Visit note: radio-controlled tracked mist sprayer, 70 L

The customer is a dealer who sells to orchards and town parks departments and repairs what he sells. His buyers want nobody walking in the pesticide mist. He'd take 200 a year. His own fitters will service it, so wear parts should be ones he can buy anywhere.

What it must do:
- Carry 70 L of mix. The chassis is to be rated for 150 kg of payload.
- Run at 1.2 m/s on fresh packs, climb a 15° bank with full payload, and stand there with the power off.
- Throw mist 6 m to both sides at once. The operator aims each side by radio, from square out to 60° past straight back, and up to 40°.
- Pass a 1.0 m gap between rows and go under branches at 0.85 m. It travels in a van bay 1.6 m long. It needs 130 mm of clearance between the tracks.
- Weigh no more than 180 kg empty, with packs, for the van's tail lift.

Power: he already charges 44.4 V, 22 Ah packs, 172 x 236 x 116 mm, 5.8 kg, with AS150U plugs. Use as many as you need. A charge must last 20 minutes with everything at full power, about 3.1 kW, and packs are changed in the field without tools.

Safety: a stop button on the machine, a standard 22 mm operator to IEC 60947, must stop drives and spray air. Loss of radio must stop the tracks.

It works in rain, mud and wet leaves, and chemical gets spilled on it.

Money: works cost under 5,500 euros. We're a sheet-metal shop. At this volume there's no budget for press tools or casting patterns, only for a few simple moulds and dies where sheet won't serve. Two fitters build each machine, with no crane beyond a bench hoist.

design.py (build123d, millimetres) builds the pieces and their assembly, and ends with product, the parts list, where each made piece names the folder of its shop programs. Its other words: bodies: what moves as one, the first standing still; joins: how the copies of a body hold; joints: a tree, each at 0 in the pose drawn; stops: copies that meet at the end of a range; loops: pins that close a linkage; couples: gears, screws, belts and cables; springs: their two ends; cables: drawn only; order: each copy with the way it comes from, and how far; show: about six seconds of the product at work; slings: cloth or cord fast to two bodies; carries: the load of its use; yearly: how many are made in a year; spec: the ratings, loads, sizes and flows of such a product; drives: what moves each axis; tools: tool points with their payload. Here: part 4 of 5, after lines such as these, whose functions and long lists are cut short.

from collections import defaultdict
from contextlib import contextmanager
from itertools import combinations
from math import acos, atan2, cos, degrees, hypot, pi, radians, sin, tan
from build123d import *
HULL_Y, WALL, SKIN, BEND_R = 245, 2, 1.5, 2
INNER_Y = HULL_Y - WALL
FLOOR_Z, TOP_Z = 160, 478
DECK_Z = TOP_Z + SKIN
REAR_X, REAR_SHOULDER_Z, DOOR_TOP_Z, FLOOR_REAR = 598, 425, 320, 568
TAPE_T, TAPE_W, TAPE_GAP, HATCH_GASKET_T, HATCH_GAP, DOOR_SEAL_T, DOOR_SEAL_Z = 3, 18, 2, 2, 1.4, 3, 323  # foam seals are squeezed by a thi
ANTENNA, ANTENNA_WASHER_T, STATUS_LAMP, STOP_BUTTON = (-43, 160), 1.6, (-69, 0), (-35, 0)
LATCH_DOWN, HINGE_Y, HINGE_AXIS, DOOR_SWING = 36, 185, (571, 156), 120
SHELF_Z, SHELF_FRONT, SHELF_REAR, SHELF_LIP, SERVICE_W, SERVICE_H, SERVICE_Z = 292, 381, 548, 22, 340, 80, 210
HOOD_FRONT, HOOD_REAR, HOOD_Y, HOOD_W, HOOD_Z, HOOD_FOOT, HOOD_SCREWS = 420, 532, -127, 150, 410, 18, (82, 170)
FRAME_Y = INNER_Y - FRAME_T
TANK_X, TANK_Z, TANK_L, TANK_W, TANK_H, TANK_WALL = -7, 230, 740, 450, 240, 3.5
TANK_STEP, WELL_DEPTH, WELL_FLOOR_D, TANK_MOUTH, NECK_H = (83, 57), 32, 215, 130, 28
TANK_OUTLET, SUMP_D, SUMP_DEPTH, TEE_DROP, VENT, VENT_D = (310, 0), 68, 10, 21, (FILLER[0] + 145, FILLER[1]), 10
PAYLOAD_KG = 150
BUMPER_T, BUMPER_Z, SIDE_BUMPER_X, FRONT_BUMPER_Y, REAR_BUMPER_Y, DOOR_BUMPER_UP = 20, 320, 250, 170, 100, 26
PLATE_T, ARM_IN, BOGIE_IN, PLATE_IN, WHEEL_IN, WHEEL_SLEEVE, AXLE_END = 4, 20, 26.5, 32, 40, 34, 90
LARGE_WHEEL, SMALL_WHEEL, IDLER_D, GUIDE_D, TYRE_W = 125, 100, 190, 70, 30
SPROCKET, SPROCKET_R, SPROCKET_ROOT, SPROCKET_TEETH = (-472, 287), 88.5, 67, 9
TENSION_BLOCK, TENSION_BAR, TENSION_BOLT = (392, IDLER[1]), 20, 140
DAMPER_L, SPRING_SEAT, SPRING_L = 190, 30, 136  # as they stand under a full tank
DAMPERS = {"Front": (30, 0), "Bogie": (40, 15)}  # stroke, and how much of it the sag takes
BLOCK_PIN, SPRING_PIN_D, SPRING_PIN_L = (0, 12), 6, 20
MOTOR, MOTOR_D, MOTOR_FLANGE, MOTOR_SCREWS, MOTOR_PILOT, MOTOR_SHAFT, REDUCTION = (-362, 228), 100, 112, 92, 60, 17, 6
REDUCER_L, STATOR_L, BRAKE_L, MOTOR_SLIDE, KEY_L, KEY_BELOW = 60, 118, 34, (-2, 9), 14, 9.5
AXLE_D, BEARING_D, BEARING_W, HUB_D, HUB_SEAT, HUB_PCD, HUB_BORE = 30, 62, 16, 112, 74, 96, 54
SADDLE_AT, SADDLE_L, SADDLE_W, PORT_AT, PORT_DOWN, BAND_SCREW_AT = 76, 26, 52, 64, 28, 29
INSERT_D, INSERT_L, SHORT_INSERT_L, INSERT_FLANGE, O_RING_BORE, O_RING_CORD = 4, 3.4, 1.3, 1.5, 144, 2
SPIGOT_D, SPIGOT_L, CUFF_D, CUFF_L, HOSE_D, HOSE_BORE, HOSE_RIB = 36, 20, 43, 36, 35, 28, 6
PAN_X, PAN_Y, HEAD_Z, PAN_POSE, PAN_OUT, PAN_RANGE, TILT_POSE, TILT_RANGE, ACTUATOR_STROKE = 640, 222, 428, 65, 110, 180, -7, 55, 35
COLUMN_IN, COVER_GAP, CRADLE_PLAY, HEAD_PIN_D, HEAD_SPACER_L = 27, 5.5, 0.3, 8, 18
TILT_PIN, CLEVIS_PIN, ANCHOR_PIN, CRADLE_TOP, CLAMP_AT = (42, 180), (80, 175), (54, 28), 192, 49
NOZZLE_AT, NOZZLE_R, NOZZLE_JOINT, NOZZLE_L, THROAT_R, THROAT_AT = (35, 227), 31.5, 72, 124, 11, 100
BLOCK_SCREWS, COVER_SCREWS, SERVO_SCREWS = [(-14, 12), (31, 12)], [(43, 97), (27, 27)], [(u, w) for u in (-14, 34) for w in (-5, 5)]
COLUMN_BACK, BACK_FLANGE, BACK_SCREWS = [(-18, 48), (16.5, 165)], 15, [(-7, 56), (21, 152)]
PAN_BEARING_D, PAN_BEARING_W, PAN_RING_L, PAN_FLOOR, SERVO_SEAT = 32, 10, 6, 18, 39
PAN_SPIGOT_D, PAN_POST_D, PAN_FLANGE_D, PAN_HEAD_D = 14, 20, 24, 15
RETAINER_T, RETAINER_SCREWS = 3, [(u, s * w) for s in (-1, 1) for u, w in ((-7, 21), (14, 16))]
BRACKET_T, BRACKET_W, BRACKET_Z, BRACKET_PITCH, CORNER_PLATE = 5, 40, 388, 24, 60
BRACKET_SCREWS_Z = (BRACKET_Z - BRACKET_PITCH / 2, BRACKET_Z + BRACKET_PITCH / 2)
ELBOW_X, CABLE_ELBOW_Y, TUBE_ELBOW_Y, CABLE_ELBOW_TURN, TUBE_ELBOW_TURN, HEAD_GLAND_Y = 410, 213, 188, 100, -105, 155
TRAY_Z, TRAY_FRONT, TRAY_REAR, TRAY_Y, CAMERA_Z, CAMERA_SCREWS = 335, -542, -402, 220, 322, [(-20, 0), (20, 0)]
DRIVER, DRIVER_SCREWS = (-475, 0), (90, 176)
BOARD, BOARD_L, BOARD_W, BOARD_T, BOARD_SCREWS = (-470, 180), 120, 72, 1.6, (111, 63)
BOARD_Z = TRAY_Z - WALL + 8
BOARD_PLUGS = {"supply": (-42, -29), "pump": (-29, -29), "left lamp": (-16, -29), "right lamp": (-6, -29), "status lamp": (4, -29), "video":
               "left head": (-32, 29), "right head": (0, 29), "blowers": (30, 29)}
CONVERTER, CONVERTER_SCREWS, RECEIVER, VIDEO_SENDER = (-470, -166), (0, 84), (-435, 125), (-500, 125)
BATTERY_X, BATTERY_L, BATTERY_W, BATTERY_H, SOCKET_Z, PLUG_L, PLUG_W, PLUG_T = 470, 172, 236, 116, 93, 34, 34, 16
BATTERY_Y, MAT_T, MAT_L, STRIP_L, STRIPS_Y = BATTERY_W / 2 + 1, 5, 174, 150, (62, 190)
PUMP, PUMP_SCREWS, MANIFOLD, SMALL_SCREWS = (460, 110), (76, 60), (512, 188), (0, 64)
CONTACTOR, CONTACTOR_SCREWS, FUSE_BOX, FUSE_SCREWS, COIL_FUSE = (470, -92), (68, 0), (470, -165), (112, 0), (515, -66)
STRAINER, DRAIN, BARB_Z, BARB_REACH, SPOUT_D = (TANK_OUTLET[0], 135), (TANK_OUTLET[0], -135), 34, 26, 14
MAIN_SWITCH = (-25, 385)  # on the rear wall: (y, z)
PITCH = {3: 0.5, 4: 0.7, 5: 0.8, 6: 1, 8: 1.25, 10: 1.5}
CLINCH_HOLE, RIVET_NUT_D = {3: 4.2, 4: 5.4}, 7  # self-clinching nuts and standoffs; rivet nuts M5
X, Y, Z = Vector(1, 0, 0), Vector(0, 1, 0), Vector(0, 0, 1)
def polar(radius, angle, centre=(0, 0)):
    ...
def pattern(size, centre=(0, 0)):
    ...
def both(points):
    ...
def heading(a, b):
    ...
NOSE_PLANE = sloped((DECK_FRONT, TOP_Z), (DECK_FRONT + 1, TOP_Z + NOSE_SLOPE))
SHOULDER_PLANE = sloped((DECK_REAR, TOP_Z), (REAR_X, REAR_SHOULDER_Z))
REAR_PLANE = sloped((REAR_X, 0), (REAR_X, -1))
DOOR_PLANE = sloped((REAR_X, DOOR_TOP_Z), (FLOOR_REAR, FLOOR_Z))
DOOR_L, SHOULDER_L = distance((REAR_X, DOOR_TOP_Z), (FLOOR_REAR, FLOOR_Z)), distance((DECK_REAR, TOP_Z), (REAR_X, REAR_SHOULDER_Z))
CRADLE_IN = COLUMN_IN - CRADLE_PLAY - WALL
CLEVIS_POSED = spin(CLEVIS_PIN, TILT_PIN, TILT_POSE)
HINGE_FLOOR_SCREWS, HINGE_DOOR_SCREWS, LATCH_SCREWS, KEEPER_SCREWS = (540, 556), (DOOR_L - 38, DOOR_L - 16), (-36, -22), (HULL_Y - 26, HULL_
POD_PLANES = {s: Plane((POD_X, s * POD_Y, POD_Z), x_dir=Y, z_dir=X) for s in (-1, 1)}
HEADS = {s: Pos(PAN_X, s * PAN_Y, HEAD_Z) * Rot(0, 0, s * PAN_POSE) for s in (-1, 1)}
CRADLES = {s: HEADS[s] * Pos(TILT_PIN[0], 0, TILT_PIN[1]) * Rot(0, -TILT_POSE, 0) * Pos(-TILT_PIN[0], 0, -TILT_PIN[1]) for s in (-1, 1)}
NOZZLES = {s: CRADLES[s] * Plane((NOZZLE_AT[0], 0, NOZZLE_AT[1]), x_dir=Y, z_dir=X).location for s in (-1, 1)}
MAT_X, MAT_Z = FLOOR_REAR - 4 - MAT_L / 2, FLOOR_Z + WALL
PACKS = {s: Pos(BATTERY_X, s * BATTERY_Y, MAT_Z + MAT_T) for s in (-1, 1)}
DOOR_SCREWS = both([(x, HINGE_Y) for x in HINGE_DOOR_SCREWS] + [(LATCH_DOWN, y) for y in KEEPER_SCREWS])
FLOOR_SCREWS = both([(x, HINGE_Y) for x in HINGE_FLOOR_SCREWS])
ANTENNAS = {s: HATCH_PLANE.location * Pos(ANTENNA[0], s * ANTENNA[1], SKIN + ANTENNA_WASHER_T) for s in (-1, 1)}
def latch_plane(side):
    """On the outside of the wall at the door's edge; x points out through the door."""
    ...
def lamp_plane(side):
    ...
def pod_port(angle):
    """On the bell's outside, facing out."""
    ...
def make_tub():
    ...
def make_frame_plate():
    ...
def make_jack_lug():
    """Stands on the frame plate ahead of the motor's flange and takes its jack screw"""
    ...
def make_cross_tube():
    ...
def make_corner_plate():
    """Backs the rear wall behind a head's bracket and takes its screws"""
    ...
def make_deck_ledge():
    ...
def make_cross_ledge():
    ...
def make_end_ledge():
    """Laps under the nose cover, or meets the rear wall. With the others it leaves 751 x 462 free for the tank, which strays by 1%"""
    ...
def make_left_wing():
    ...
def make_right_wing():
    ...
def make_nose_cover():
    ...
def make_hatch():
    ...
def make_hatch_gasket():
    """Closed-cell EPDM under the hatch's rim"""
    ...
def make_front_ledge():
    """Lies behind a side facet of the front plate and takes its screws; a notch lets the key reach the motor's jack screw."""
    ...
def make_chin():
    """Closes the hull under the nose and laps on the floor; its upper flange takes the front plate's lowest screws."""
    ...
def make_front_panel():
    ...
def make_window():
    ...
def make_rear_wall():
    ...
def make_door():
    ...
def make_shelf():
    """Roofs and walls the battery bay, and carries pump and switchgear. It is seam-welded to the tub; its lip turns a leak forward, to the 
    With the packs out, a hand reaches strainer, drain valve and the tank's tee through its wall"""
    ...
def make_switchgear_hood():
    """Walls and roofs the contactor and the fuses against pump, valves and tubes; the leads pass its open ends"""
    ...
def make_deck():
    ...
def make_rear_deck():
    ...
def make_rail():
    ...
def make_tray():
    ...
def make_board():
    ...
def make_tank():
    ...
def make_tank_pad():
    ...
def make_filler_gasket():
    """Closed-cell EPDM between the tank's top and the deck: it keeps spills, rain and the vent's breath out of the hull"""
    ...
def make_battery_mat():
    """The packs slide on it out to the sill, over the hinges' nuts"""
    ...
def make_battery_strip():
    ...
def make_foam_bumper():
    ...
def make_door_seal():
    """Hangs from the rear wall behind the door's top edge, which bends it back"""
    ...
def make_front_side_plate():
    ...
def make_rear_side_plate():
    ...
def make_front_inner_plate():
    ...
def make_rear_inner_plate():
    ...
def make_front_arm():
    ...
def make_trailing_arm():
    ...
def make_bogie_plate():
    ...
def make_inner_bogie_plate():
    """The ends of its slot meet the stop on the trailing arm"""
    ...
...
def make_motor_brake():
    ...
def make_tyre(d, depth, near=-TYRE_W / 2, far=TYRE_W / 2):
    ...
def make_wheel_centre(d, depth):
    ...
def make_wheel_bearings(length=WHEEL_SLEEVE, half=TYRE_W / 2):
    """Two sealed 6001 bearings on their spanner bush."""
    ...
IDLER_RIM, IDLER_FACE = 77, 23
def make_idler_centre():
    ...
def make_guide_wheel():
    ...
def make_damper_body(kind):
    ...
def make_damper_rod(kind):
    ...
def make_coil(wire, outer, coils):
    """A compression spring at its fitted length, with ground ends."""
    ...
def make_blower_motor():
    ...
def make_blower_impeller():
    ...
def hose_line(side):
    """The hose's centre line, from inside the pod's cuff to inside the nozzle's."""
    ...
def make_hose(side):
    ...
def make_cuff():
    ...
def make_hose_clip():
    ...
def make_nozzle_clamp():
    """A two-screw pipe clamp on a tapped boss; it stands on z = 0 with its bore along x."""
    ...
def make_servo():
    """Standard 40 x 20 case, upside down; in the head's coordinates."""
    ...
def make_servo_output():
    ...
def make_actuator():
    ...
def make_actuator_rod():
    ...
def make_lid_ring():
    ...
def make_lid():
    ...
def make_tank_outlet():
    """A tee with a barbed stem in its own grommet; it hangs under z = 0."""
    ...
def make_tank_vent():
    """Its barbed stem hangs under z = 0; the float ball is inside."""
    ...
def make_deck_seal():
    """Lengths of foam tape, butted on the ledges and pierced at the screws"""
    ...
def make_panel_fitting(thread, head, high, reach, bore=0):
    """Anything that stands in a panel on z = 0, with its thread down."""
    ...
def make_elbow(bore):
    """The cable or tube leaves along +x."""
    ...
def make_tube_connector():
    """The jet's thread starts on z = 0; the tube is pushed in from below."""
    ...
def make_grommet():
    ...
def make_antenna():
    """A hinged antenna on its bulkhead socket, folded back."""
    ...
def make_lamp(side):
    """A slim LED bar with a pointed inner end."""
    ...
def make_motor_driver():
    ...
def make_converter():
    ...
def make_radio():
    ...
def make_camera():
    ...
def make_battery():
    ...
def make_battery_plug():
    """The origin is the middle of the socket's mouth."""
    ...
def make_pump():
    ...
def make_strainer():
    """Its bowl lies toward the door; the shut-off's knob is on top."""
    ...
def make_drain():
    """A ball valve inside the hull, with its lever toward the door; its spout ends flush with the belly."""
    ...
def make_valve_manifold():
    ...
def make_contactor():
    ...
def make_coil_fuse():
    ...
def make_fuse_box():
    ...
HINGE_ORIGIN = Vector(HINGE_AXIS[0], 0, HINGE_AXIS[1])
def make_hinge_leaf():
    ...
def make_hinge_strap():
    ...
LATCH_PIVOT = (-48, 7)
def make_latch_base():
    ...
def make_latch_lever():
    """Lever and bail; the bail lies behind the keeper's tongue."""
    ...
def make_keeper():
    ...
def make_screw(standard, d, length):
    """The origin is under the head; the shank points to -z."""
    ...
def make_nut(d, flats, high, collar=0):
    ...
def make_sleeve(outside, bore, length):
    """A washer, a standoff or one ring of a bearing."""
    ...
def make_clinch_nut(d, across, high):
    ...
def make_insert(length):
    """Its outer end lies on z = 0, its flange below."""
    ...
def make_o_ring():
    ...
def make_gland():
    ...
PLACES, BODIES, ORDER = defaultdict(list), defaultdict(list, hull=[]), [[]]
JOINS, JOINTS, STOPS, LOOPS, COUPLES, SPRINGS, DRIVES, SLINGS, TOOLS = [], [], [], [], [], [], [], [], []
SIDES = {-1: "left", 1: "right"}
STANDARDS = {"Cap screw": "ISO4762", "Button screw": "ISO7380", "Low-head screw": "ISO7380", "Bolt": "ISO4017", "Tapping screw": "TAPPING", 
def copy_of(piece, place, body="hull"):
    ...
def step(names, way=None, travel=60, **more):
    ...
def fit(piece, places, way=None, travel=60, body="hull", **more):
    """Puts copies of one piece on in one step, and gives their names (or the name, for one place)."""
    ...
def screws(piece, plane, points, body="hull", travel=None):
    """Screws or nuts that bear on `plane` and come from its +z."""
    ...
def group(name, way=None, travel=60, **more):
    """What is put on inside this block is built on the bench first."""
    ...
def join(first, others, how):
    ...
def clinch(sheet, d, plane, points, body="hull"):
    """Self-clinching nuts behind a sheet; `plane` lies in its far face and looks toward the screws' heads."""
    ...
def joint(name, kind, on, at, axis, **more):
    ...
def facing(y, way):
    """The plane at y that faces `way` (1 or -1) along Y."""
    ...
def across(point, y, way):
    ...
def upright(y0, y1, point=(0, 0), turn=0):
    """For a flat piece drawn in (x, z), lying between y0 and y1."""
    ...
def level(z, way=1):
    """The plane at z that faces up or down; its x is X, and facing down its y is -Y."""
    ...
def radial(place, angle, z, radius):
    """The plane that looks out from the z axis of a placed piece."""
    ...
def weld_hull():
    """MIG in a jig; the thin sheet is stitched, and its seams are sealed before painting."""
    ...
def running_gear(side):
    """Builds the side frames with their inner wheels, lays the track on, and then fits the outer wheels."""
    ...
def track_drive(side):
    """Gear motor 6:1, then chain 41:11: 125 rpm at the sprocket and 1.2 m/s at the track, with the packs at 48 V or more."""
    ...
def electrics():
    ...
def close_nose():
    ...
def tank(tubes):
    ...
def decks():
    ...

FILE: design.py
def head(side):
    """The column pans on the post; the actuator tilts the cradle, which clamps the nozzle."""
    hand, frame, foot = SIDES[side], HEADS[side], Pos(PAN_X, side * PAN_Y, HEAD_Z)
    pan, tilt, barrel_body, ram_body = (f"{hand} {part}" for part in ("pan", "tilt", "actuator", "actuator rod"))
    way = lambda v: (frame * Pos(v)).position - frame.position
    point = lambda p: (frame * Pos(p[0], 0, p[1])).position
    sideways = lambda piece, points, w, s, body, travel=30: fit(piece, [frame * across(p, w, s) for p in points], way(Y * s), travel, body)
    cradle, nozzle = CRADLES[side], NOZZLES[side]
    ahead, above = Plane(cradle).x_dir, Plane(cradle).z_dir
    with group(f"{hand} head", Z, 60):
        pan_block = fit("Pan block", frame, body=pan)
        with group(f"{hand} post", -Z, 40):
            fit("Pan post", foot)
            rings = step([copy_of("Pan bearing outer", foot * Pos(0, 0, PAN_RING_L), pan), copy_of("Pan bearing inner", foot * Pos(0, 0, PAN_RING_L))], -Z, 30)
        join(pan_block, rings[0], "press")
        under = frame * Pos(0, 0, PAN_RING_L - RETAINER_T)
        fit("Bearing retainer", under, -Z, 20, pan)
        screws("Button screw M3x8", Plane(under * Rot(180, 0, 0)), RETAINER_SCREWS, pan)
        fit("Pan ring", foot, -Z, 30)
        servo = step([copy_of("Pan servo", frame, pan), copy_of("Pan servo output", foot)], Z, 50)
        screws("Cap screw M3x8", Plane(frame * Pos(0, 0, SERVO_SEAT + 2.5)), SERVO_SCREWS, pan)
        fit("Set screw M4x5", foot * Plane((PAN_HEAD_D / 2, 0, PAN_FLOOR + 4), z_dir=X).location, X, 40)
        with group(f"{hand} column", Z, 80):
            back = fit("Column back", frame, body=pan)
            for s in SIDES:
                behind = lambda w: Plane(frame * facing(s * w, s).location)
                clinch(back, 3, behind(COLUMN_IN - SKIN), [(u, -s * h) for u, h in BACK_SCREWS], pan)
                half = fit("Column half", frame * upright(s * COLUMN_IN, s * (COLUMN_IN + WALL)), way(Y * s), 30, pan)
                clinch(half, 3, behind(COLUMN_IN), [(u, -s * h) for u, h in COVER_SCREWS], pan)
                sideways("Button screw M3x6", BACK_SCREWS, s * (COLUMN_IN + WALL), s, pan)
        for s in SIDES:
            sideways("Button screw M4x10", BLOCK_SCREWS, s * (COLUMN_IN + WALL), s, pan)
        axis = Plane(frame * Pos(ANCHOR_PIN[0], 0, ANCHOR_PIN[1]) * Rot(0, 90 - heading(ANCHOR_PIN, CLEVIS_POSED), 0))
        with group(f"{hand} cradle", way(X), 100):
            fit("Cradle", cradle, body=tilt)
            clamp = fit("Nozzle clamp", cradle * Pos(CLAMP_AT, 0, CRADLE_TOP), above, 30, tilt)
            fit("Button screw M6x10", cradle * Pos(CLAMP_AT, 0, CRADLE_TOP - WALL) * Rot(180, 0, 0), -above, 40, tilt)
            sideways("Head pin", [TILT_PIN], -COLUMN_IN, 1, pan, 70)
            with group(f"{hand} actuator", -axis.z_dir, 40):
                actuator = step([copy_of("Actuator", axis, barrel_body), copy_of("Actuator rod", axis, ram_body)])
                for pin, name, half, body in ((ANCHOR_PIN, "Head pin", COLUMN_IN, pan), (CLEVIS_POSED, "Clevis pin", CRADLE_IN, tilt)):
                    sideways(name, [pin], -half, 1, body, 70)
                    for s in SIDES:
                        sideways("Actuator spacer", [pin], s * (half - HEAD_SPACER_L), s, body)
            for s in SIDES:
                sideways("Button screw M4x8", [CLEVIS_POSED], s * (CRADLE_IN + WALL), s, tilt)
        for s in SIDES:
            sideways("Button screw M4x8", [TILT_PIN, ANCHOR_PIN], s * (COLUMN_IN + WALL), s, pan)
            sideways("Cover spacer", COVER_SCREWS, s * (COLUMN_IN + WALL), s, pan)
        fit("Actuator cover", frame, way(X), 100, pan)
        for s in SIDES:
            sideways("Button screw M3x12", COVER_SCREWS, s * (COLUMN_IN + WALL + COVER_GAP + SKIN), s, pan)
    fit("Wide washer M8", foot * Pos(0, 0, -BRACKET_T - 2), -Z, 10)
    fit("Button screw M8x12", foot * Pos(0, 0, -BRACKET_T - 2) * Rot(180, 0, 0), -Z, 25)
    cuff = fit("Hose cuff", nozzle * Pos(0, 0, SPIGOT_L) * Rot(180, 0, 0), -ahead, 50, tilt)
    with group(f"{hand} nozzle", ahead, 50):
        cone = fit("Nozzle cone", nozzle, body=tilt)
        for seat in (radial(nozzle, angle, NOZZLE_SCREW_AT, 30) for angle in NOZZLE_SCREWS):
            join(cone, fit("Short insert M3", seat, -seat.z_dir, 10, tilt), "press")  # pressed in hot, from inside
        insert = fit("Swirl insert", nozzle * Pos(0, 0, THROAT_AT), -ahead, 60, tilt)
        join(insert, [cone, fit("Tube connector", nozzle * Pos(0, 0, THROAT_AT + CONNECTOR_AT), -ahead, 50, tilt)], "glue")
        fit("Jet", nozzle * Pos(0, 0, THROAT_AT), ahead, 50, tilt)
        body = fit("Nozzle body", nozzle, -ahead, 50, tilt)  # the tube is drawn through it and pushed into its connector first
        for angle in NOZZLE_SCREWS:
            screws("Button screw M3x6", radial(nozzle, angle, NOZZLE_SCREW_AT, NOZZLE_R - 0.05), [(0, 0)], tilt)
    join(cuff, clamp, "clamp")
    join(cuff, body, "press")  # the soft cuff is stretched 3% over the spigot
    joint(pan, "hinge", "hull", foot.position, Z * -side, range=[PAN_POSE - PAN_OUT, PAN_POSE - PAN_OUT + PAN_RANGE])
    joint(tilt, "hinge", pan, point(TILT_PIN), way(-Y), range=[0, TILT_RANGE])
    joint(barrel_body, "hinge", pan, point(ANCHOR_PIN), way(-Y))
    joint(ram_body, "slide", barrel_body, point(CLEVIS_POSED), axis.z_dir, range=[0, ACTUATOR_STROKE])
    LOOPS.append({"between": [ram_body, tilt], "at": list(point(CLEVIS_POSED)), "axis": list(way(Y))})
    DRIVES.append({"joint": pan, "by": servo[::-1], "rated": 1.5, "peak": 4.5, "speed": 60})  # the servo bears a third of its stall torque for long
    DRIVES.append({"joint": tilt, "by": actuator, "rated": 2.6, "peak": 3.8, "speed": 22, "brake": True})  # 100 N at 15 mm/s on a lever of 26 to 38; the screw locks itself
    TOOLS.append({"on": cone, "at": list((nozzle * Pos(0, 0, NOZZLE_L)).position), "payload_kg": 0.5})
    return cuff, tilt


def battery_bay():
    join("Tub-1", fit("Battery mat", Pos(MAT_X, 0, MAT_Z), path=[list(Z * 10), list(X * 220)]), "glue")
    join("Shelf-1", fit("Battery strip", [Pos(BATTERY_X - 5, y, SHELF_Z - WALL - MAT_T) for _, y in both([(0, y) for y in STRIPS_Y])], -Z, 20), "glue")
    join("Rear wall-1", fit("Door seal", Plane((REAR_X, 0, DOOR_SEAL_Z), x_dir=Z, z_dir=-X), -X, 10), "glue")
    for s in SIDES:  # the packs are shut in between walls, strips, the shelf's wall and the door's bumpers; they are changed with the door hanging open
        pack, lead = f"{SIDES[s]} pack", f"{SIDES[s]} plug"
        mouth = PACKS[s] * Pos((BATTERY_L + PLUG_T) / 2, 0, SOCKET_Z)
        fit("Battery", PACKS[s], X, 240, pack)
        fit("Battery plug", mouth, -Y, 20, lead)
        joint(pack, "slide", "hull", PACKS[s].position, X, range=[0, 360], loose=True, after={"door": DOOR_SWING})
        joint(lead, "slide", pack, mouth.position, -Y, range=[0, 15], loose=True)
    with group("door", Vector(1, 0, -1).normalized(), 60):
        door = fit("Door", DOOR_PLANE, body="door")
        clinch(door, 4, DOOR_PLANE, DOOR_SCREWS, "door")
        join(door, fit("Foam bumper", [DOOR_PLANE.location * Pos(DOOR_L - DOOR_BUMPER_UP, s * BATTERY_Y, -BUMPER_T) for s in SIDES], -DOOR_PLANE.z_dir, 30, "door"), "glue")
        for s in SIDES:
            place = Pos(HINGE_ORIGIN + Y * s * HINGE_Y)
            hinge = step([copy_of("Hinge leaf", place), copy_of("Hinge strap", place, "door")], Vector(1, 0, -1).normalized(), 40)
        keepers = fit("Keeper", [latch_plane(s) for s in SIDES], DOOR_PLANE.z_dir, 20, "door")
        screws("Button screw M4x6", DOOR_PLANE.offset(WALL + 2), DOOR_SCREWS, "door")
    screws("Button screw M4x6", level(FLOOR_Z - 2, -1), FLOOR_SCREWS)
    for s, keeper in zip(SIDES, keepers):
        plane, name = latch_plane(s), f"{SIDES[s]} latch"
        latch = step([copy_of("Latch base", plane), copy_of("Latch lever", plane, name)], Y * s, 20)
        screws("Button screw M4x6", plane.offset(2), [(x, 0) for x in LATCH_SCREWS], travel=25)
        joint(name, "hinge", "hull", plane.from_local_coords((LATCH_PIVOT[0], 0, LATCH_PIVOT[1])), -plane.y_dir, range=[0, 60], holds_by=[latch[1], keeper])
    joint("door", "hinge", "hull", HINGE_ORIGIN, Y, range=[0, DOOR_SWING], after={f"{hand} latch": 60 for hand in SIDES.values()}, holds_by=[keeper, latch[1]])
    STOPS.append({"joint": "door", "at": DOOR_SWING, "between": hinge})


def lay_out():
    tubes = weld_hull()
    fit("Sprocket axle", across(SPROCKET, -PINS["Sprocket axle"][1] / 2, 1), Y, 700)
    for s in SIDES:
        drive, inner_disc, outer_disc = track_drive(s)
        track, rolling = running_gear(s)
        COUPLES.extend({"follows": name, "drive": drive, "between": [tyre, outer_disc], "belt": track} for name, tyre in rolling)
    electrics()
    close_nose()
    for s in SIDES:
        fit("Head bracket", Pos(PAN_X, s * PAN_Y, HEAD_Z), X, 30)
        points = [(-z, s * PAN_Y) for z in BRACKET_SCREWS_Z]
        screws("Button screw M6x16", REAR_PLANE.offset(WALL + BRACKET_T), points)
    tank(tubes)
    TOOLS.append({"on": tubes[1], "at": [TANK_X, 0, TANK_Z + TANK_H / 2], "payload_kg": PAYLOAD_KG})
    pod_cuffs = decks()
    for s in SIDES:
        cuff, tilt = head(s)
        hose = fit(SIDES[s].title() + " hose", Location(), in_place="threaded")
        join(hose, pod_cuffs[s], "glue")
        SLINGS.append([hose, "hull", tilt])
    battery_bay()


lay_out()


def copies(name, shape):
    return [place * shape for place in PLACES[name]]


def screw_copies(name):
    kind, size = name.rsplit(" ", 1)
    return copies(name, make_screw(STANDARDS[kind], *map(float, size.lstrip("M").split("x"))))


# ================================================================ Cables and tubes
# 44.4 V, 85 A rated and 155 A peak: two packs in parallel, each with its own 80 A fuse and 8 mm2 silicone leads. Plus runs over the 200 A contactor and 16 mm2 to the 150 A main fuse, minus to the bus bar.
#   Contactor coil, 0.2 A: from the live stud through a 3 A fuse, the key switch and the latching stop button. When it drops, drives and blowers stop and the brakes close.
#   125 A branch, 16 mm2: dual driver, 75 A peak a channel. Each motor (27 A rated, 61 A at peak torque) has 3 x 4 mm2 with five Hall wires, and its brake 2 x 0.5 mm2.
#   Two 15 A branches, 2 x 1.5 mm2: blowers, which have their own drivers; a third core brings the speed signal from the board.
#   10 A branch, 2 x 1 mm2: converter.
# 12 V, limited to 25 A by the converter, by 2 x 2.5 mm2 to the control board: 10 A running, 22 A if the pump starts while both heads stall. From its fuses and keyed plugs:
#   7 A: pump (3.8 A, 11 A starting; pulsed to set the flow).   2 A: lamps (0.5 A, switched), status lamp, video sender and camera.
#   3 A: each pan servo (plus, minus, pulse; 1.5 A, 3 A stalled). The head's eight-core cable also serves the tilt actuator (two leads from a bridge that limits its 1 A to 1.6) and its potentiometer.
#   0.5 A, behind a diode and 1000 uF that bridge a sag of 50 ms: the board's module.
# 5 V, 0.1 A from that module: receiver and potentiometers. The driver takes two speed signals, which fall to stop if the module does, and ground from the board.
# Power runs along the left wall and signals along the right, in the gap beside the tank.
CABLES, RED, SHEATH, CLEAR, BLACK_PLASTIC = [], "red rubber", "black rubber", "#dfe6ee plastic", "black plastic"
HEAD_LOOP = [((650, 126, 492), (1, -0.3, 0)), ((674, 144, 484), (0, 0.9, -0.4)), ((648, 163, 474), (-1, 0.15, -0.05))]  # 180 hang free, of which the pan's inner end takes 160
LANE_Y, LANE_FRONT, LANE_REAR = (TANK_W / 2 + INNER_Y) / 2, TANK_X - TANK_L / 2, TANK_X + TANK_L / 2


def at(point, way, body="hull"):
    """A point that a cable passes in a given direction."""
    return body, Vector(point), Vector(way).normalized()


def cable(d, finish, *stations):
    """Stations are made by at(), or are bare points of the hull that the cable sweeps through."""
    stations = [s if isinstance(s[0], str) else ("hull", Vector(s), None) for s in stations]
    through = []
    for k, (body, point, way) in enumerate(stations):
        if way is None:
            way = ((point - stations[k - 1][1]).normalized() + (stations[k + 1][1] - point).normalized()).normalized()
        through.append([body, list(point), list(way)])
    CABLES.append({"d": d, "finish": finish, "through": through})


def lane(side, z, way):
    return [at((x, side * LANE_Y, z), X * way) for x in (LANE_FRONT, LANE_REAR)[::way]]


def on_top(unit, dx, dy, z, way):
    return at((unit[0] + dx, unit[1] + dy, z), Z * way)


def plug(name, way):
    return on_top(BOARD, *BOARD_PLUGS[name], BOARD_Z + BOARD_T, way)


def arch(d, finish, start, end, z):
    """From one upright terminal over to another, at height z."""
    a, b = start[1], end[1]
    along = Vector(b.X - a.X, b.Y - a.Y, 0)
    rise = [min(abs(z - p.Z), 0.45 * along.length) for p in (a, b)]
    tops = (a + along.normalized() * rise[0], b - along.normalized() * rise[1])
    cable(d, finish, start, *(at((p.X, p.Y, z), along) for p in tops), end)


def along(place, z, way=1, body="hull"):
    """On the z axis of a placed piece."""
    point = (place * Pos(0, 0, z)).position
    return at(point, ((place * Pos(0, 0, z + 1)).position - point) * way, body)


def power_harness():
    fuse = lambda k, way: on_top(FUSE_BOX, 18 * (2 - k), 18, SHELF_Z + 46, way)
    bus = lambda k, way: on_top(FUSE_BOX, 18 * (2 - k), -18, SHELF_Z + 46, way)
    stud = lambda dy, way: on_top(CONTACTOR, 0, dy, SHELF_Z + 72, way)
    terminal = lambda y, way: on_top(DRIVER, 56, y, TRAY_Z + 24, way)
    lead = lambda s, dz: at((PACKS[s] * Pos((BATTERY_L + PLUG_T) / 2, -PLUG_L, SOCKET_Z + dz)).position, -Y, f"{SIDES[s]} plug")
    cable(6, RED, lead(-1, 8), at((566, -178, 296), Z), at((566, -166, 352), (-0.1, 0.5, 1)), at((530, -122, 392), (-1, 0.6, 0)), at((492, -92, 388), (-1, 0.7, -0.2)), stud(13, -1))
    cable(6, SHEATH, lead(-1, -8), at((572, -196, 296), Z), at((570, -196, 335), Z), at((536, -188, 366), (-1, 0.2, 0)), bus(0, -1))
    cable(6, RED, lead(1, 8), at((568, 56, 296), Z), at((574, 20, 345), -Y), at((572, -66, 348), -Y), at((545, -98, 370), (-1, -0.2, 0.8)), at((495, -84, 388), (-1, 0.3, 0)), stud(13, -1))
    cable(6, SHEATH, lead(1, -8), at((574, 40, 292), (0, -0.2, 1)), at((580, 0, 330), -Y), at((580, -120, 332), -Y), at((536, -170, 362), (-1, -0.5, 0.1)), bus(0, -1))
    cable(8, RED, stud(-13, 1), at((488, -126, 390), (36, -42, 0)), at((506, -147, 362), -Z), fuse(0, -1))
    key = lambda way, dz: at((REAR_X + WALL - 36, MAIN_SWITCH[0], MAIN_SWITCH[1] + dz), X * way)
    stop = lambda way, depth: at((NOSE_PLANE.location * Pos(STOP_BUTTON[0], -11, -depth)).position, Y * way)
    slant = Vector(115, 158, 0)  # the stop button's two leads cross the hood's roof side by side
    arch(2.5, RED, stud(13, 1), on_top(COIL_FUSE, -9, 0, SHELF_Z + 18, -1), 376)
    cable(2.5, RED, on_top(COIL_FUSE, 9, 0, SHELF_Z + 18, 1), at((540, -58, 345), (0.3, 0.8, 1)), at((545, -30, 368), (0.3, 0.3, 1)), key(1, -5))
    cable(2.5, RED, key(-1, 5), at((540, -50, 414), -slant), at((425, -208, 414), -slant), *lane(-1, 414, -1), at((-408, -190, 440), Y), at((-408, -60, 440), Y), stop(1, 24))
    cable(2.5, RED, stop(-1, 31), at((-408, -60, 432), -Y), at((-408, -190, 432), -Y), *lane(-1, 408, 1), at((425, -222, 414), slant), at((540, -64, 414), slant), at((556, -58, 392), -Z),
          (530, -76, 358), at((CONTACTOR[0] + 27, CONTACTOR[1], SHELF_Z + 48), -X))
    cable(2.5, SHEATH, at((CONTACTOR[0], CONTACTOR[1] - 27, SHELF_Z + 48), -Y), at((476, -138, 346), (0.3, -1, 0.4)), at((480, -162, 354), (0.3, -1, 0.2)), at((497, -180, 356), (1, -0.3, -0.2)), bus(0, -1))
    for finish, start, z, y, dy in ((RED, fuse(1, 1), 396, -14, -12), (SHEATH, bus(1, 1), 384, -32, 0)):
        cable(8, finish, start, at((455, start[1].Y + dy, z), (-1, dy / 25, 0)), at((HOOD_FRONT - 10, -200, z), (-1, -0.9, 0)), *lane(-1, z, -1), at((-419, -190, z + 6), Y), at((-419, y - 32, z + 6), Y), terminal(y, -1))
    for finish, start, z, dy in ((RED, fuse(4, 1), 372, 6), (SHEATH, bus(4, 1), 364, -6)):
        cable(3, finish, start, (HOOD_FRONT - 8, start[1].Y - 8, z - 10), *lane(-1, z, -1), (-400, -195 + dy, z - 5), at((CONVERTER[0] + 36, CONVERTER[1] + dy, TRAY_Z + 22), -X))
    gland = lambda side, way: at((ELBOW_X, side * CABLE_ELBOW_Y, DECK_Z - 9), Z * way)
    for k, s in enumerate(SIDES):
        for finish, start, x in ((RED, fuse(2 + k, 1), 400), (SHEATH, bus(2 + k, 1), 394)):
            y, z = start[1].Y + 7, 372 - 14 * k
            over = [at((x - 10, y + 36, 438), Y)] * k
            cable(3, finish, start, at((HOOD_FRONT, y, z), -X), at((x - 10 * k, y, 402), Z), *over, at((x + 4, s * (CABLE_ELBOW_Y - 26), 438), (0.2, s, 0.3 - 0.3 * k)), gland(s, 1))
        socket = (MOTOR[0] - MOTOR_D / 2 - 8, s * (FRAME_Y - REDUCER_L - STATOR_L + 20), MOTOR[1])
        cable(8, SHEATH, terminal(s * 62, 1), at((-402, s * 84, 387), (1, s * 1.4, 0)), at((-386, s * 106, 359), -Z), at((-386, s * 106, 318), -Z), at((-413, s * 100, 289), (-1, -s * 0.3, -0.2)),
              at((-447, s * 85, 255), -Z), at(socket, X))
        cable(4, SHEATH, terminal(s * 44, 1), at((-402, s * 42, 376), X), at((-386, s * 40, 359), -Z), at((-386, s * 40, 300), -Z), at((MOTOR[0] - 24, s * 40, MOTOR[1] + 37), (0.3, 0, -0.8)))
    cable(3, SHEATH, plug("blowers", 1), *lane(1, 432, 1), gland(1, 1))
    cable(2, SHEATH, gland(1, -1), *(at((ELBOW_X + 12, s * (CABLE_ELBOW_Y - 26), 456), -Y) for s in (1, -1)), gland(-1, 1))
    arch(3.5, SHEATH, plug("driver", 1), terminal(20, -1), 395)


def nose_harness():
    receiver, sender = (lambda way, unit=unit: on_top(unit, -12, 0, TRAY_Z + 14, way) for unit in (RECEIVER, VIDEO_SENDER))
    arch(6, SHEATH, on_top(CONVERTER, -20, 0, TRAY_Z + 26, 1), plug("supply", -1), 400)
    arch(3, SHEATH, plug("receiver", 1), receiver(-1), 361)
    arch(3, SHEATH, plug("video", 1), sender(-1), 374)
    arch(3, SHEATH, at((TRAY_FRONT - 7, 0, CAMERA_Z + 12), Z), on_top(VIDEO_SENDER, -12, -8, TRAY_Z + 14, -1), 396)
    for s, radio in ((-1, RECEIVER), (1, VIDEO_SENDER)):
        arch(2, SHEATH, on_top(radio, 0, 0, TRAY_Z + 20, 1), along(ANTENNAS[s], -9), 425)
        lamp = lamp_plane(s)
        cable(3.5, SHEATH, along(lamp.location, 0, -1), along(lamp.location, -15, -1), (-535, s * 110, 408), (-505, 130 + 5 * s, 395 - 5 * s), plug(f"{SIDES[s]} lamp", -1))
    cable(3, SHEATH, along(NOSE_PLANE.location * Pos(*STATUS_LAMP, WALL), -16, -1), (-462, 30, 418), (-466, 120, 400), plug("status lamp", -1))
    cable(5, SHEATH, plug("pump", 1), (-480, 175, 400), *lane(1, 400, 1), (435, 190, 392), on_top(PUMP, 0, 50, SHELF_Z + 68, -1))


def head_harness(side):
    hand, frame, pod_place = SIDES[side], HEADS[side], POD_PLANES[side].location
    on_head = lambda u, w, h, way, body=f"{hand} pan": at((frame * Pos(u, w, h)).position, (frame * Pos(way)).position - frame.position, body)
    gland = SHOULDER_PLANE.location * Pos(SHOULDER_L / 2, side * HEAD_GLAND_Y, WALL)
    loop = [at((x, side * y, z), (dx, side * dy, dz)) for (x, y, z), (dx, dy, dz) in HEAD_LOOP]
    cable(5.5, SHEATH, plug(f"{hand} head", 1), *lane(1, 418 - 4 * side, 1), (440, 205 + 15 * side, 436 - 4 * side), (515, side * HEAD_GLAND_Y + 20, 426), along(gland, -14), along(gland, 26),
          *loop, on_head(-32, 0, SERVO_SEAT + 6, X), on_head(-10, 0, SERVO_SEAT + 6, X))
    cable(3, SHEATH, on_head(15, 0, SERVO_SEAT + 27, Z), on_head(32, 0, 90, X), on_head(53.5, 0, 88, (1, 0, -0.2), f"{hand} actuator"))
    elbow = lambda y, turn: Pos(ELBOW_X, side * y, DECK_Z + 17) * Rot(0, 0, side * turn) * Rot(0, 90, 0)
    angles = (-PORT_DOWN, 180 + PORT_DOWN)[::side]
    outer, inner = (pod_place * pod_port(angle).location for angle in angles)
    coupling = [at((x, side * y, 518), (-50, side * 30, 0)) for x, y in ((372, 283), (322, 313))]  # the in-line plug of the blower's lead
    cable(6, SHEATH, along(elbow(CABLE_ELBOW_Y, CABLE_ELBOW_TURN), 14), (399, side * 254, 508), coupling[0])
    cable(10, SHEATH, *coupling)
    cable(6, SHEATH, coupling[1], (284, side * 321, 512), (258, side * 292, 508), along(outer, 22, -1), along(outer, -13, -1))
    in_pod = lambda radius, z: tuple((pod_place * Pos(*polar(radius, angles[1]), z)).position)
    line = hose_line(side)[1]
    in_hose = [at(line.position_at(t), line.tangent_at(t), "hull" if t < 0.6 else f"{hand} tilt") for t in (0, 0.25, 0.5, 0.75, 1)]
    union = [at((x, side * y, 518), (-24, -side * 16, 0)) for x, y in ((352, 48), (328, 32))]  # the push-in union of the liquid tube
    cable(6, CLEAR, along(elbow(TUBE_ELBOW_Y, TUBE_ELBOW_TURN), 14), (390, side * 120, 514), union[0])
    cable(11, BLACK_PLASTIC, *union)
    turn = at(in_pod(49.5, PORT_AT + 18.5), X)  # behind the fan's case
    cable(6, CLEAR, union[1], (275, side * 26, 506), along(inner, 16, -1), along(inner, -4, -1), turn, in_pod(43, 112), in_pod(22, 141), *in_hose,
          along(NOZZLES[side], THROAT_AT + CONNECTOR_AT - CONNECTOR_L + 8, 1, f"{hand} tilt"))
    arch(6, CLEAR, on_top(MANIFOLD, 0, side * 17, SHELF_Z + 64, 1), at((ELBOW_X, side * TUBE_ELBOW_Y, DECK_Z - 9), Z), 416 + 8 * (side < 0))


def plumbing():
    """The hoses are clipped on their barbs; those at the tank's tee go on through the shelf's wall, once the tank is in."""
    tee = lambda way: at((TANK_OUTLET[0], way * BARB_REACH, TANK_Z - SUMP_DEPTH - TEE_DROP), Y * way)
    barb = lambda unit, end, way: at((unit[0], unit[1] + end * BARB_REACH, FLOOR_Z + WALL + BARB_Z), Y * way)
    pump = lambda end: at((PUMP[0] + end * 50, PUMP[1] - 62, SHELF_Z + 38), X)
    gap = (LANE_REAR + SHELF_FRONT) / 2
    cable(10, CLEAR, tee(-1), barb(DRAIN, 1, -1))
    cable(10, CLEAR, tee(1), barb(STRAINER, -1, 1))
    cable(10, CLEAR, barb(STRAINER, 1, 1), at((341, 193, 196), X), at((gap, 193, 228), Z), at((gap, 193, 296), Z), at((gap, 159, 330), -Y), at((gap + 2, 84, 330), -Y), pump(-1))
    cable(10, CLEAR, pump(1), at((544, 84, 342), (0, 1, 0.6)), at((528, 156, 376), (-0.45, 1, 0)), on_top(MANIFOLD, 0, 0, SHELF_Z + 46, -1))


power_harness()
nose_harness()
plumbing()
for side in SIDES:
    head_harness(side)

if __name__ == "__main__":
    assembly = Compound(children=[
        *copies("Tub", make_tub()),  # Tub
        *copies("Clinch nut M4", make_clinch_nut(4, 7.9, 2)),  # Clinch nut M4
        *copies("Frame plate", make_frame_plate()),  # Frame plate
        *copies("Cross tube", make_cross_tube()),  # Cross tube
        *copies("Jack lug", make_jack_lug()),  # Jack lug
        *copies("Chin", make_chin()),  # Chin
        *copies("Shelf", make_shelf()),  # Shelf
        *copies("Deck ledge", make_deck_ledge()),  # Deck ledge
        *copies("Cross ledge", make_cross_ledge()),  # Cross ledge
        *copies("End ledge", make_end_ledge()),  # End ledge
        *copies("Front ledge", make_front_ledge()),  # Front ledge
        *copies("Nose cover", make_nose_cover()),  # Nose cover
        *copies("Rear wall", make_rear_wall()),  # Rear wall
        *copies("Corner plate", make_corner_plate()),  # Corner plate
        *copies("Left wing", make_left_wing()),  # Left wing
        *copies("Right wing", make_right_wing()),  # Right wing
        *copies("Rivet nut M5", make_sleeve(RIVET_NUT_D, 5, 12)),  # Rivet nut M5
        *copies("Sprocket axle", make_pin("Sprocket axle")),  # Sprocket axle
        *copies("Reducer housing", make_reducer_housing()),  # Reducer housing

        *copies("Motor stator", make_motor_stator()),  # Motor stator
        *copies("Motor brake", make_motor_brake()),  # Motor brake
        *copies("Motor rotor", make_motor_rotor()),  # Motor rotor
        *copies("Reducer output", make_reducer_output()),  # Reducer output
        *copies("Key", make_key()),  # Key
        *copies("Pinion", make_pinion()),  # Pinion
        *copies("Wide washer M6", make_sleeve(24, 6.4, 1.6)),  # Wide washer M6
        *screw_copies("Button screw M6x12"),  # Button screw M6x12
        *copies("Washer M8", make_sleeve(16, 8.4, 1.6)),  # Washer M8
        *screw_copies("Bolt M8x20"),  # Bolt M8x20
        *screw_copies("Set screw M8x35"),  # Set screw M8x35
        *copies("Thin nut M8", make_nut(8, 13, 4)),  # Thin nut M8
        *screw_copies("Button screw M8x20"),  # Button screw M8x20
        *copies("Axle spacer", make_ring("Axle spacer")),  # Axle spacer
        *copies("Sprocket hub", make_sprocket_hub()),  # Sprocket hub
        *copies("Hub bearing outer", make_sleeve(BEARING_D, 41, BEARING_W)),  # Hub bearing outer
        *copies("Hub bearing inner", make_sleeve(40.6, AXLE_D, BEARING_W)),  # Hub bearing inner
        *copies("Bearing spacer", make_ring("Bearing spacer")),  # Bearing spacer
        *copies("Chain wheel", make_chain_wheel()),  # Chain wheel
        *copies("Sprocket disc", make_sprocket_disc()),  # Sprocket disc
        *copies("Sprocket spacer", make_sprocket_spacer()),  # Sprocket spacer
        *copies("Sprocket sleeve", make_ring("Sprocket sleeve")),  # Sprocket sleeve
        *copies("Clamp ring", make_clamp_ring()),  # Clamp ring
        *screw_copies("Cap screw M8x100"),  # Cap screw M8x100
        *copies("End washer", make_ring("End washer")),  # End washer
        *screw_copies("Bolt M10x25"),  # Bolt M10x25
        *copies("Chain", make_chain()),  # Chain
        *copies("Spring pin", make_sleeve(SPRING_PIN_D, 3.6, SPRING_PIN_L)),  # Spring pin
        *copies("Hull block", make_hull_block()),  # Hull block
        *copies("Front inner plate", make_front_inner_plate()),  # Front inner plate
        *copies("Front side plate", make_front_side_plate()),  # Front side plate
        *copies("Plate tie", make_pin("Plate tie")),  # Plate tie
        *copies("Pivot pin", make_pin("Pivot pin")),  # Pivot pin
        *copies("Washer M6", make_sleeve(12, 6.4, 1.6)),  # Washer M6
        *screw_copies("Cap screw M6x16"),  # Cap screw M6x16
        *screw_copies("Cap screw M8x16"),  # Cap screw M8x16
        *copies("Front arm", make_front_arm()),  # Front arm
        *copies("Arm bush", make_bush("Arm bush")),  # Arm bush
        *copies("Arm tie", make_pin("Arm tie")),  # Arm tie
        *screw_copies("Cap screw M6x12"),  # Cap screw M6x12
        *copies("Arm axle", make_axle("Arm axle")),  # Arm axle
        *copies("Front damper body", make_damper_body("Front")),  # Front damper body
        *copies("Front damper rod", make_damper_rod("Front")),  # Front damper rod
        *copies("Front spring", make_coil(7.5, 41, 10)),  # Front spring
        *copies("Guide wheel", make_guide_wheel()),  # Guide wheel
        *copies("Guide bearings", make_wheel_bearings(2 * ARM_IN, 13)),  # Guide bearings
        *copies("Trailing arm", make_trailing_arm()),  # Trailing arm
        *copies("Bogie bush", make_bush("Bogie bush")),  # Bogie bush
        *screw_copies("Cap screw M6x6"),  # Cap screw M6x6
        *copies("Bogie pin", make_pin("Bogie pin")),  # Bogie pin
        *copies("Bogie damper body", make_damper_body("Bogie")),  # Bogie damper body
        *copies("Bogie damper rod", make_damper_rod("Bogie")),  # Bogie damper rod
        *copies("Bogie spring", make_coil(4.5, 35, 16)),  # Bogie spring
        *copies("Inner bogie plate", make_inner_bogie_plate()),  # Inner bogie plate
        *copies("Bogie plate", make_bogie_plate()),  # Bogie plate
        *copies("Bogie wheel spacer", make_ring("Bogie wheel spacer")),  # Bogie wheel spacer
        *copies("Small wheel tyre", make_tyre(SMALL_WHEEL, 16)),  # Small wheel tyre
        *copies("Small wheel centre", make_wheel_centre(SMALL_WHEEL, 16)),  # Small wheel centre
        *copies("Small wheel bearings", make_wheel_bearings()),  # Small wheel bearings
        *copies("Bogie axle", make_axle("Bogie axle")),  # Bogie axle
        *copies("Frame block", make_frame_block()),  # Frame block
        *copies("Arm wheel spacer", make_ring("Arm wheel spacer")),  # Arm wheel spacer
        *copies("Large wheel tyre", make_tyre(LARGE_WHEEL, 15)),  # Large wheel tyre
        *copies("Large wheel centre", make_wheel_centre(LARGE_WHEEL, 15)),  # Large wheel centre
        *copies("Large wheel bearings", make_wheel_bearings()),  # Large wheel bearings
        *copies("Washer M10", make_sleeve(20, 10.5, 2)),  # Washer M10
        *copies("Lock nut M10", make_nut(10, 16, 8.4, 3)),  # Lock nut M10
        *screw_copies("Bolt M8x150"),  # Bolt M8x150
        *copies("Rear inner plate", make_rear_inner_plate()),  # Rear inner plate
        *copies("Rear side plate", make_rear_side_plate()),  # Rear side plate
        *screw_copies("Low-head screw M6x12"),  # Low-head screw M6x12
        *copies("Roller axle", make_axle("Roller axle")),  # Roller axle
        *copies("Tension block", make_tension_block()),  # Tension block
        *screw_copies("Bolt M10x140"),  # Bolt M10x140
        *copies("Thin nut M10", make_nut(10, 16, 5)),  # Thin nut M10
        *copies("Roller spacer", make_ring("Roller spacer")),  # Roller spacer
        *copies("Idler tyre", make_tyre(IDLER_D, IDLER_D / 2 - IDLER_RIM, far=IDLER_FACE)),  # Idler tyre
        *copies("Idler centre", make_idler_centre()),  # Idler centre
        *copies("Idler bearings", make_wheel_bearings()),  # Idler bearings
        *copies("Track", make_track()),  # Track
        *copies("Tray", make_tray()),  # Tray
        *copies("Standoff M3x8", make_sleeve(4.2, 3, 8)),  # Standoff M3x8
        *copies("Clinch nut M3", make_clinch_nut(3, 6.3, 1.5)),  # Clinch nut M3
        *copies("Control board", make_board()),  # Control board
        *screw_copies("Button screw M3x6"),  # Button screw M3x6
        *copies("Motor driver", make_motor_driver()),  # Motor driver
        *screw_copies("Button screw M4x8"),  # Button screw M4x8
        *copies("Converter", make_converter()),  # Converter
        *copies("Receiver", make_radio()),  # Receiver
        *copies("Video sender", make_radio()),  # Video sender
        *copies("Camera", make_camera()),  # Camera
        *screw_copies("Button screw M5x12"),  # Button screw M5x12
        *copies("Pump", make_pump()),  # Pump
        *copies("Strainer", make_strainer()),  # Strainer
        *copies("Valve manifold", make_valve_manifold()),  # Valve manifold
        *copies("Contactor", make_contactor()),  # Contactor
        *copies("Fuse box", make_fuse_box()),  # Fuse box
        *copies("Coil fuse", make_coil_fuse()),  # Coil fuse
        *copies("Stop button", make_panel_fitting(22, 32, 14, 36)),  # Stop button
        *copies("Switch nut", make_nut(22, 27, 5)),  # Switch nut
        *copies("Main switch", make_panel_fitting(22, 28, 6, 36)),  # Main switch
        *copies("Gland", make_gland()),  # Gland
        *copies("Thin nut M12", make_nut(12, 18, 6)),  # Thin nut M12
        *copies("Drain", make_drain()),  # Drain
        *copies("Switchgear hood", make_switchgear_hood()),  # Switchgear hood
        *copies("Status lamp", make_panel_fitting(12, 16, 2, 16)),  # Status lamp
        *copies("Hatch", make_hatch()),  # Hatch
        *copies("Hatch gasket", make_hatch_gasket()),  # Hatch gasket
        *copies("Antenna washer", make_sleeve(18, 6.4, ANTENNA_WASHER_T)),  # Antenna washer
        *copies("Antenna", make_antenna()),  # Antenna
        *copies("Antenna nut", make_nut(6.35, 8, 2)),  # Antenna nut
        *screw_copies("Button screw M4x6"),  # Button screw M4x6
        *copies("Front panel", make_front_panel()),  # Front panel
        *copies("Window", make_window()),  # Window
        *copies("Left lamp", make_lamp(-1)),  # Left lamp
        *screw_copies("Button screw M3x8"),  # Button screw M3x8
        *copies("Right lamp", make_lamp(1)),  # Right lamp
        *copies("Head bracket", make_head_bracket()),  # Head bracket
        *screw_copies("Button screw M6x16"),  # Button screw M6x16
        *copies("Foam bumper", make_foam_bumper()),  # Foam bumper
        *copies("Tank", make_tank()),  # Tank
        *copies("Lid ring", make_lid_ring()),  # Lid ring
        *copies("Tank outlet", make_tank_outlet()),  # Tank outlet
        *copies("Tank vent", make_tank_vent()),  # Tank vent
        *copies("Lid", make_lid()),  # Lid
        *copies("Deck seal", make_deck_seal()),  # Deck seal
        *copies("Deck", make_deck()),  # Deck
        *copies("Tank pad", make_tank_pad()),  # Tank pad
        *copies("Filler gasket", make_filler_gasket()),  # Filler gasket
        *copies("Rail", make_rail()),  # Rail
        *copies("Pod saddle", make_pod_saddle()),  # Pod saddle
        *copies("Pod spacer", make_ring("Pod spacer")),  # Pod spacer
        *copies("Pod bell", make_pod_bell()),  # Pod bell
        *copies("Insert M3", make_insert(INSERT_L)),  # Insert M3
        *copies("Pod O-ring", make_o_ring()),  # Pod O-ring
        *copies("Grommet", make_grommet()),  # Grommet
        *copies("Blower motor", make_blower_motor()),  # Blower motor
        *copies("Blower impeller", make_blower_impeller()),  # Blower impeller
        *copies("Blower cushion", make_blower_cushion()),  # Blower cushion
        *copies("Blower seal", make_blower_seal()),  # Blower seal
        *copies("Pod cover", make_pod_cover()),  # Pod cover
        *copies("Pod ring", make_pod_ring()),  # Pod ring
        *screw_copies("Tapping screw 2.9x13"),  # Tapping screw 2.9x13
        *copies("Hose cuff", make_cuff()),  # Hose cuff
        *copies("Hose clip", make_hose_clip()),  # Hose clip
        *screw_copies("Cap screw M3x14"),  # Cap screw M3x14
        *copies("Rear deck", make_rear_deck()),  # Rear deck
        *copies("Elbow gland", make_elbow(8.5)),  # Elbow gland
        *copies("Tube elbow", make_elbow(6)),  # Tube elbow
        *copies("Pan block", make_pan_block()),  # Pan block
        *copies("Pan post", make_pan_post()),  # Pan post
        *copies("Pan bearing outer", make_sleeve(PAN_BEARING_D, 25.2, PAN_BEARING_W)),  # Pan bearing outer
        *copies("Pan bearing inner", make_sleeve(24.8, PAN_POST_D, PAN_BEARING_W)),  # Pan bearing inner
        *copies("Bearing retainer", make_bearing_retainer()),  # Bearing retainer
        *copies("Pan ring", make_ring("Pan ring")),  # Pan ring
        *copies("Pan servo", make_servo()),  # Pan servo
        *copies("Pan servo output", make_servo_output()),  # Pan servo output
        *screw_copies("Cap screw M3x8"),  # Cap screw M3x8
        *screw_copies("Set screw M4x5"),  # Set screw M4x5
        *copies("Column back", make_column_back()),  # Column back
        *copies("Column half", make_column_half()),  # Column half
        *screw_copies("Button screw M4x10"),  # Button screw M4x10
        *copies("Cradle", make_cradle()),  # Cradle
        *copies("Nozzle clamp", make_nozzle_clamp()),  # Nozzle clamp
        *screw_copies("Button screw M6x10"),  # Button screw M6x10
        *copies("Head pin", make_pin("Head pin")),  # Head pin
        *copies("Actuator", make_actuator()),  # Actuator
        *copies("Actuator rod", make_actuator_rod()),  # Actuator rod
        *copies("Actuator spacer", make_ring("Actuator spacer")),  # Actuator spacer
        *copies("Clevis pin", make_pin("Clevis pin")),  # Clevis pin
        *copies("Cover spacer", make_ring("Cover spacer")),  # Cover spacer
        *copies("Actuator cover", make_actuator_cover()),  # Actuator cover
        *screw_copies("Button screw M3x12"),  # Button screw M3x12
        *copies("Wide washer M8", make_sleeve(24, 8.4, 2)),  # Wide washer M8
        *screw_copies("Button screw M8x12"),  # Button screw M8x12
        *copies("Nozzle cone", make_nozzle_cone()),  # Nozzle cone
        *copies("Short insert M3", make_insert(SHORT_INSERT_L)),  # Short insert M3
        *copies("Swirl insert", make_swirl_insert()),  # Swirl insert
        *copies("Tube connector", make_tube_connector()),  # Tube connector
        *copies("Jet", make_jet()),  # Jet
        *copies("Nozzle body", make_nozzle_body()),  # Nozzle body
        *copies("Left hose", make_hose(-1)),  # Left hose
        *copies("Right hose", make_hose(1)),  # Right hose
        *copies("Battery mat", make_battery_mat()),  # Battery mat
        *copies("Battery strip", make_battery_strip()),  # Battery strip
        *copies("Door seal", make_door_seal()),  # Door seal
        *copies("Battery", make_battery()),  # Battery
        *copies("Battery plug", make_battery_plug()),  # Battery plug
        *copies("Door", make_door()),  # Door
        *copies("Hinge leaf", make_hinge_leaf()),  # Hinge leaf
        *copies("Hinge strap", make_hinge_strap()),  # Hinge strap
        *copies("Keeper", make_keeper()),  # Keeper
        *copies("Latch base", make_latch_base()),  # Latch base
        *copies("Latch lever", make_latch_lever()),  # Latch lever
    ])

BLUE, ORANGE, GREY, BLACK, ZINC = "#0a66d8 paint", "#c8702a paint", "#5a5e64 paint", "#1e1f22 plastic", "zinc steel"
MADE = [
    ("steel DC01", BLUE, ["Tub", "Left wing", "Right wing", "Nose cover", "Hatch", "Chin", "Front panel", "Rear wall", "Door", "Shelf", "Deck", "Rear deck", "Pod ring"]),
    ("mild steel S235", BLUE, ["Frame plate", "Cross tube", "Jack lug", "Deck ledge", "Cross ledge", "End ledge", "Front ledge", "Corner plate"]),
    ("structural steel S355", ORANGE, ["Front side plate", "Rear side plate", "Front inner plate", "Rear inner plate", "Front arm", "Trailing arm", "Bogie plate", "Inner bogie plate"]),
    ("galvanised steel DX51D", ZINC, ["Tray", "Switchgear hood"]),
    ("structural steel S355", GREY, ["Head bracket"]),
    ("steel DC01", GREY, ["Column half", "Column back", "Actuator cover"]),
    ("stainless steel 304", "stainless steel", ["Cradle", "Pod saddle", "Pan post", "Pan ring", "Bearing retainer", "Head pin", "Clevis pin"]),
    ("steel C45", ZINC, ["Plate tie", "Pivot pin", "Bogie pin", "Arm tie", "Tension block", *AXLES]),
    ("alloy steel 42CrMo4", ZINC, ["Sprocket axle"]),
    ("mild steel S235", ZINC, ["Sprocket sleeve"]),
    ("mild steel S235", "black paint", ["Clamp ring"]),
    ("steel C45", "blackened steel", ["Chain wheel"]),
    ("free-cutting steel 11SMnPb30", ZINC, ["Arm wheel spacer", "Bogie wheel spacer", "Roller spacer", "Axle spacer", "Bearing spacer"]),
    ("free-cutting steel 11SMnPb30", "blackened steel", ["End washer"]),
    ("phosphor bronze", "bronze", list(BUSHES)),
    ("brass C360", "brass", ["Jet"]),
    ("aluminium 6063-T6", "aluminium", ["Rail"]),
    ("aluminium 6063-T6", "black anodised aluminium", ["Frame block", "Hull block"]),
    ("aluminium 6061-T6", "aluminium", ["Pan block"]),
    ("aluminium 6061-T6", "black anodised aluminium", ["Sprocket hub"]),
    ("HDPE", BLACK, ["Sprocket disc", "Sprocket spacer"]),
    ("HDPE", "#e6e6ea plastic", ["Tank"]),
    ("acetal (POM)", BLACK, ["Actuator spacer", "Cover spacer", "Pod spacer"]),
    ("ASA", "#26272a plastic", ["Pod cover", "Pod bell", "Nozzle body", "Nozzle cone"]),
    ("PA12", BLACK, ["Swirl insert"]),
    ("acrylic", "#15171a plastic", ["Window"]),
    ("rubber EPDM", "black rubber", ["Blower cushion", "Door seal"]),
    ("ABS", BLACK, ["Battery mat", "Battery strip"]),
    ("foam", "black foam", ["Tank pad", "Foam bumper", "Blower seal", "Filler gasket", "Hatch gasket"]),
    ("FR4", "green", ["Control board"]),
]


PIECES = {name: {"folder": name.lower().replace(" ", "_"), "material": material, "finish": finish} for material, finish, names in MADE for name in names}
PIECES["Tension block"]["threads"] = [{"male": False, "d": 10, "pitch": PITCH[10], "from": [-TENSION_BAR / 2, 0, PLATE_IN], "to": [TENSION_BAR / 2, 0, PLATE_IN]}]


def thread(male, d, pitch, z0, z1, at=(0, 0)):
    return [{"male": male, "d": d, "pitch": pitch, "from": [*at, z0], "to": [*at, z1]}]


PIECES["Jet"]["threads"] = thread(True, JET_THREAD, PITCH[JET_THREAD], JET_TAIL, JET_THREAD_END)


def unit(name, *parts):
    """A bought unit; each part is (piece, material, finish, grams[, threads])."""
    return {piece: {"bought": name, "material": material, "finish": finish, "grams": grams, **({"threads": threads[0]} if threads else {})} for piece, material, finish, grams, *threads in parts}


def castor(kind, name, tyre, centre, grams):
    return unit(name + " with two sealed 6001 bearings", (f"{kind} tyre", "rubber", tyre, grams[0]), (f"{kind} centre", "PA6", centre, grams[1]), (f"{kind} bearings", "steel", "steel", 60))


def coil_over_unit(kind, rating, finish, grams):
    stroke, sag = DAMPERS[kind]
    return unit(f"coil-over damper {DAMPER_L + sag} eye to eye, {stroke} stroke, {rating}", (f"{kind} damper body", "steel", "chrome", 190), (f"{kind} damper rod", "steel", "chrome", 110), (f"{kind} spring", "spring steel", finish, grams))


BOUGHT = {
    **{name: {"bought": STANDARDS[name.rsplit(" ", 1)[0]] + " " + name.rsplit(" ", 1)[1], "finish": "blackened steel" if name.startswith(("Cap", "Low-head", "Bolt M8", "Bolt M10x25")) else "stainless steel"}
       for name in PLACES if name.rsplit(" ", 1)[0] in STANDARDS},
    **{name: {"bought": standard} for name, standard in {
        "Washer M6": "ISO7089 M6", "Washer M8": "ISO7089 M8", "Washer M10": "ISO7089 M10", "Lock nut M10": "ISO7040 M10", "Thin nut M8": "ISO4035 M8", "Thin nut M10": "ISO4035 M10",
        "Thin nut M12": "ISO4035 M12x1.5", "Clinch nut M3": "CLINCH M3", "Clinch nut M4": "CLINCH M4", "Standoff M3x8": "STANDOFF M3x8", "Gland": "GLAND M12",
        "Pod O-ring": f"ORING {O_RING_BORE}x{O_RING_CORD}"}.items()},
    **unit("sealed deep-groove ball bearing 6206-2RS C4, 30 x 62 x 16", ("Hub bearing outer", "steel", "steel", 140), ("Hub bearing inner", "steel", "steel", 60)),
    **unit("spring pin ISO 8752 6 x 20", ("Spring pin", "spring steel", "blackened steel", 2.7)),
    **unit("sealed stainless double-row angular contact ball bearing 3804, 20 x 32 x 10", ("Pan bearing outer", "stainless steel", "steel", 16), ("Pan bearing inner", "stainless steel", "steel", 9)),
    **unit("flush-head rivet nut M5, 7 x 12", ("Rivet nut M5", "steel", ZINC, 1.8, thread(False, 5, 0.8, 0, 8))),
    **unit("flanged knurled brass insert M3", ("Insert M3", "brass", "brass", 0.4, thread(False, 3, 0.5, 0, -INSERT_L - INSERT_FLANGE))),
    **unit("short flanged knurled brass insert M3", ("Short insert M3", "brass", "brass", 0.3, thread(False, 3, 0.5, 0, -SHORT_INSERT_L - INSERT_FLANGE))),
    **unit("nylon washer 6.4 x 18 x 1.6", ("Antenna washer", "PA6", "#eeeeea plastic", 0.4)),
    **unit("self-adhesive closed-cell EPDM foam tape 3 thick, 12 and 18 wide, cut to length", ("Deck seal", "foam", "black foam", 20)),
    **unit("wide washer ISO 7093 8.4 x 24 x 2", ("Wide washer M8", "stainless steel 304", "stainless steel", 6)),
    **unit("wide washer 6.4 x 24 x 1.6", ("Wide washer M6", "steel", ZINC, 5)),
    **unit("parallel key DIN 6885 B 5 x 5 x 14", ("Key", "steel C45", "steel", 2)),
    **unit("rubber track 165 wide, 65 pitch, 42 links, aramid cords", ("Track", "rubber", "#2c2d2f rubber", 6800)),
    **unit("roller chain 420, 48 links", ("Chain", "steel", "steel", 340)),
    **unit("chain pinion 420, 11 teeth, bore 17, keyed", ("Pinion", "steel C45", "blackened steel", 85)),
    **unit("brushless gear motor 48 V 1000 W 2800 rpm with Hall sensors, planetary reducer 6:1 and spring-applied brake",
           ("Reducer housing", "aluminium", "aluminium", 1000, [thread(False, 8, 1.25, 0, -10, p)[0] for p in pattern((MOTOR_SCREWS, MOTOR_SCREWS))]), ("Reducer output", "steel", "steel", 900, thread(False, 6, 1, PINION_AT + 5.5, PINION_AT - 8.5)),
           ("Motor stator", "aluminium", "black paint", 2900), ("Motor rotor", "steel", "steel", 1100), ("Motor brake", "steel", ZINC, 700)),
    **castor("Large wheel", "elastic rubber wheel 125 x 30", "#2b4a70 rubber", BLACK, (190, 130)),
    **castor("Small wheel", "elastic rubber wheel 100 x 30", "#24527f rubber", BLACK, (150, 70)),
    **castor("Idler", "spoked wheel 190 x 38", "#1c1d20 rubber", "#c4c4ae plastic", (430, 260)),
    **unit("nylon wheel 70 x 26 with two sealed 6001 bearings", ("Guide wheel", "PA6", BLACK, 90), ("Guide bearings", "steel", "steel", 62)),
    **coil_over_unit("Front", "83 N/mm, preloaded 18, preset SiCr wire", "#b3262a paint", 360),
    **coil_over_unit("Bogie", "11 N/mm, preloaded 7", "chrome", 190),
    **unit("flow-through brushless blower motor 48 V 500 W 20000 rpm with built-in driver", ("Blower motor", "steel", ZINC, 850), ("Blower impeller", "aluminium", "aluminium", 220)),
    **unit("corrugated air hose 35 x 28", ("Left hose", "TPE", "#1b1c1e plastic", 90)),
    **unit("corrugated air hose 35 x 28, cut to length", ("Right hose", "TPE", "#1b1c1e plastic", 90)),
    **unit("hose cuff 35 to 36", ("Hose cuff", "TPE", BLACK, 16)),
    **unit("worm-drive hose clip 32 to 50", ("Hose clip", "stainless steel 304", "stainless steel", 18)),
    **unit("two-screw pipe clamp 40 with M6 boss", ("Nozzle clamp", "stainless steel 304", "stainless steel", 45, thread(False, 6, 1, 0, 10))),
    **unit("sealed metal-gear servo 12 V 4.5 N m, 270 degrees, 6 mm D shaft", ("Pan servo", "aluminium", "black plastic", 68), ("Pan servo output", "steel", "steel", 6)),
    **unit("linear actuator 12 V 100 N, 35 stroke, with end switches and potentiometer", ("Actuator", "aluminium", "aluminium", 110), ("Actuator rod", "aluminium", "aluminium", 20)),
    **unit("tank lid 150 with gasket", ("Lid", "PP", "#ee3a2c plastic", 130, thread(False, 150, 6, 9, NECK_H))),
    **unit("spin-weld tank neck 150", ("Lid ring", "HDPE", "#ee3a2c plastic", 80, thread(True, 150, 6, NECK_H, 4))),
    **unit("push-in tank tee 16, barbs 10, with FKM grommet", ("Tank outlet", "PP", BLACK, 10)),
    **unit("push-in tank breather and relief valve 10 with float ball", ("Tank vent", "PP", BLACK, 1)),
    **unit("foot-mounted ball valve, barb 10", ("Drain", "PP", BLACK, 45)),
    **unit("push-in bulkhead elbow M12 x 1.5 for tube 6, 10 bar", ("Tube elbow", "PP", BLACK, 7, thread(True, 12, 1.5, 0, -9))),
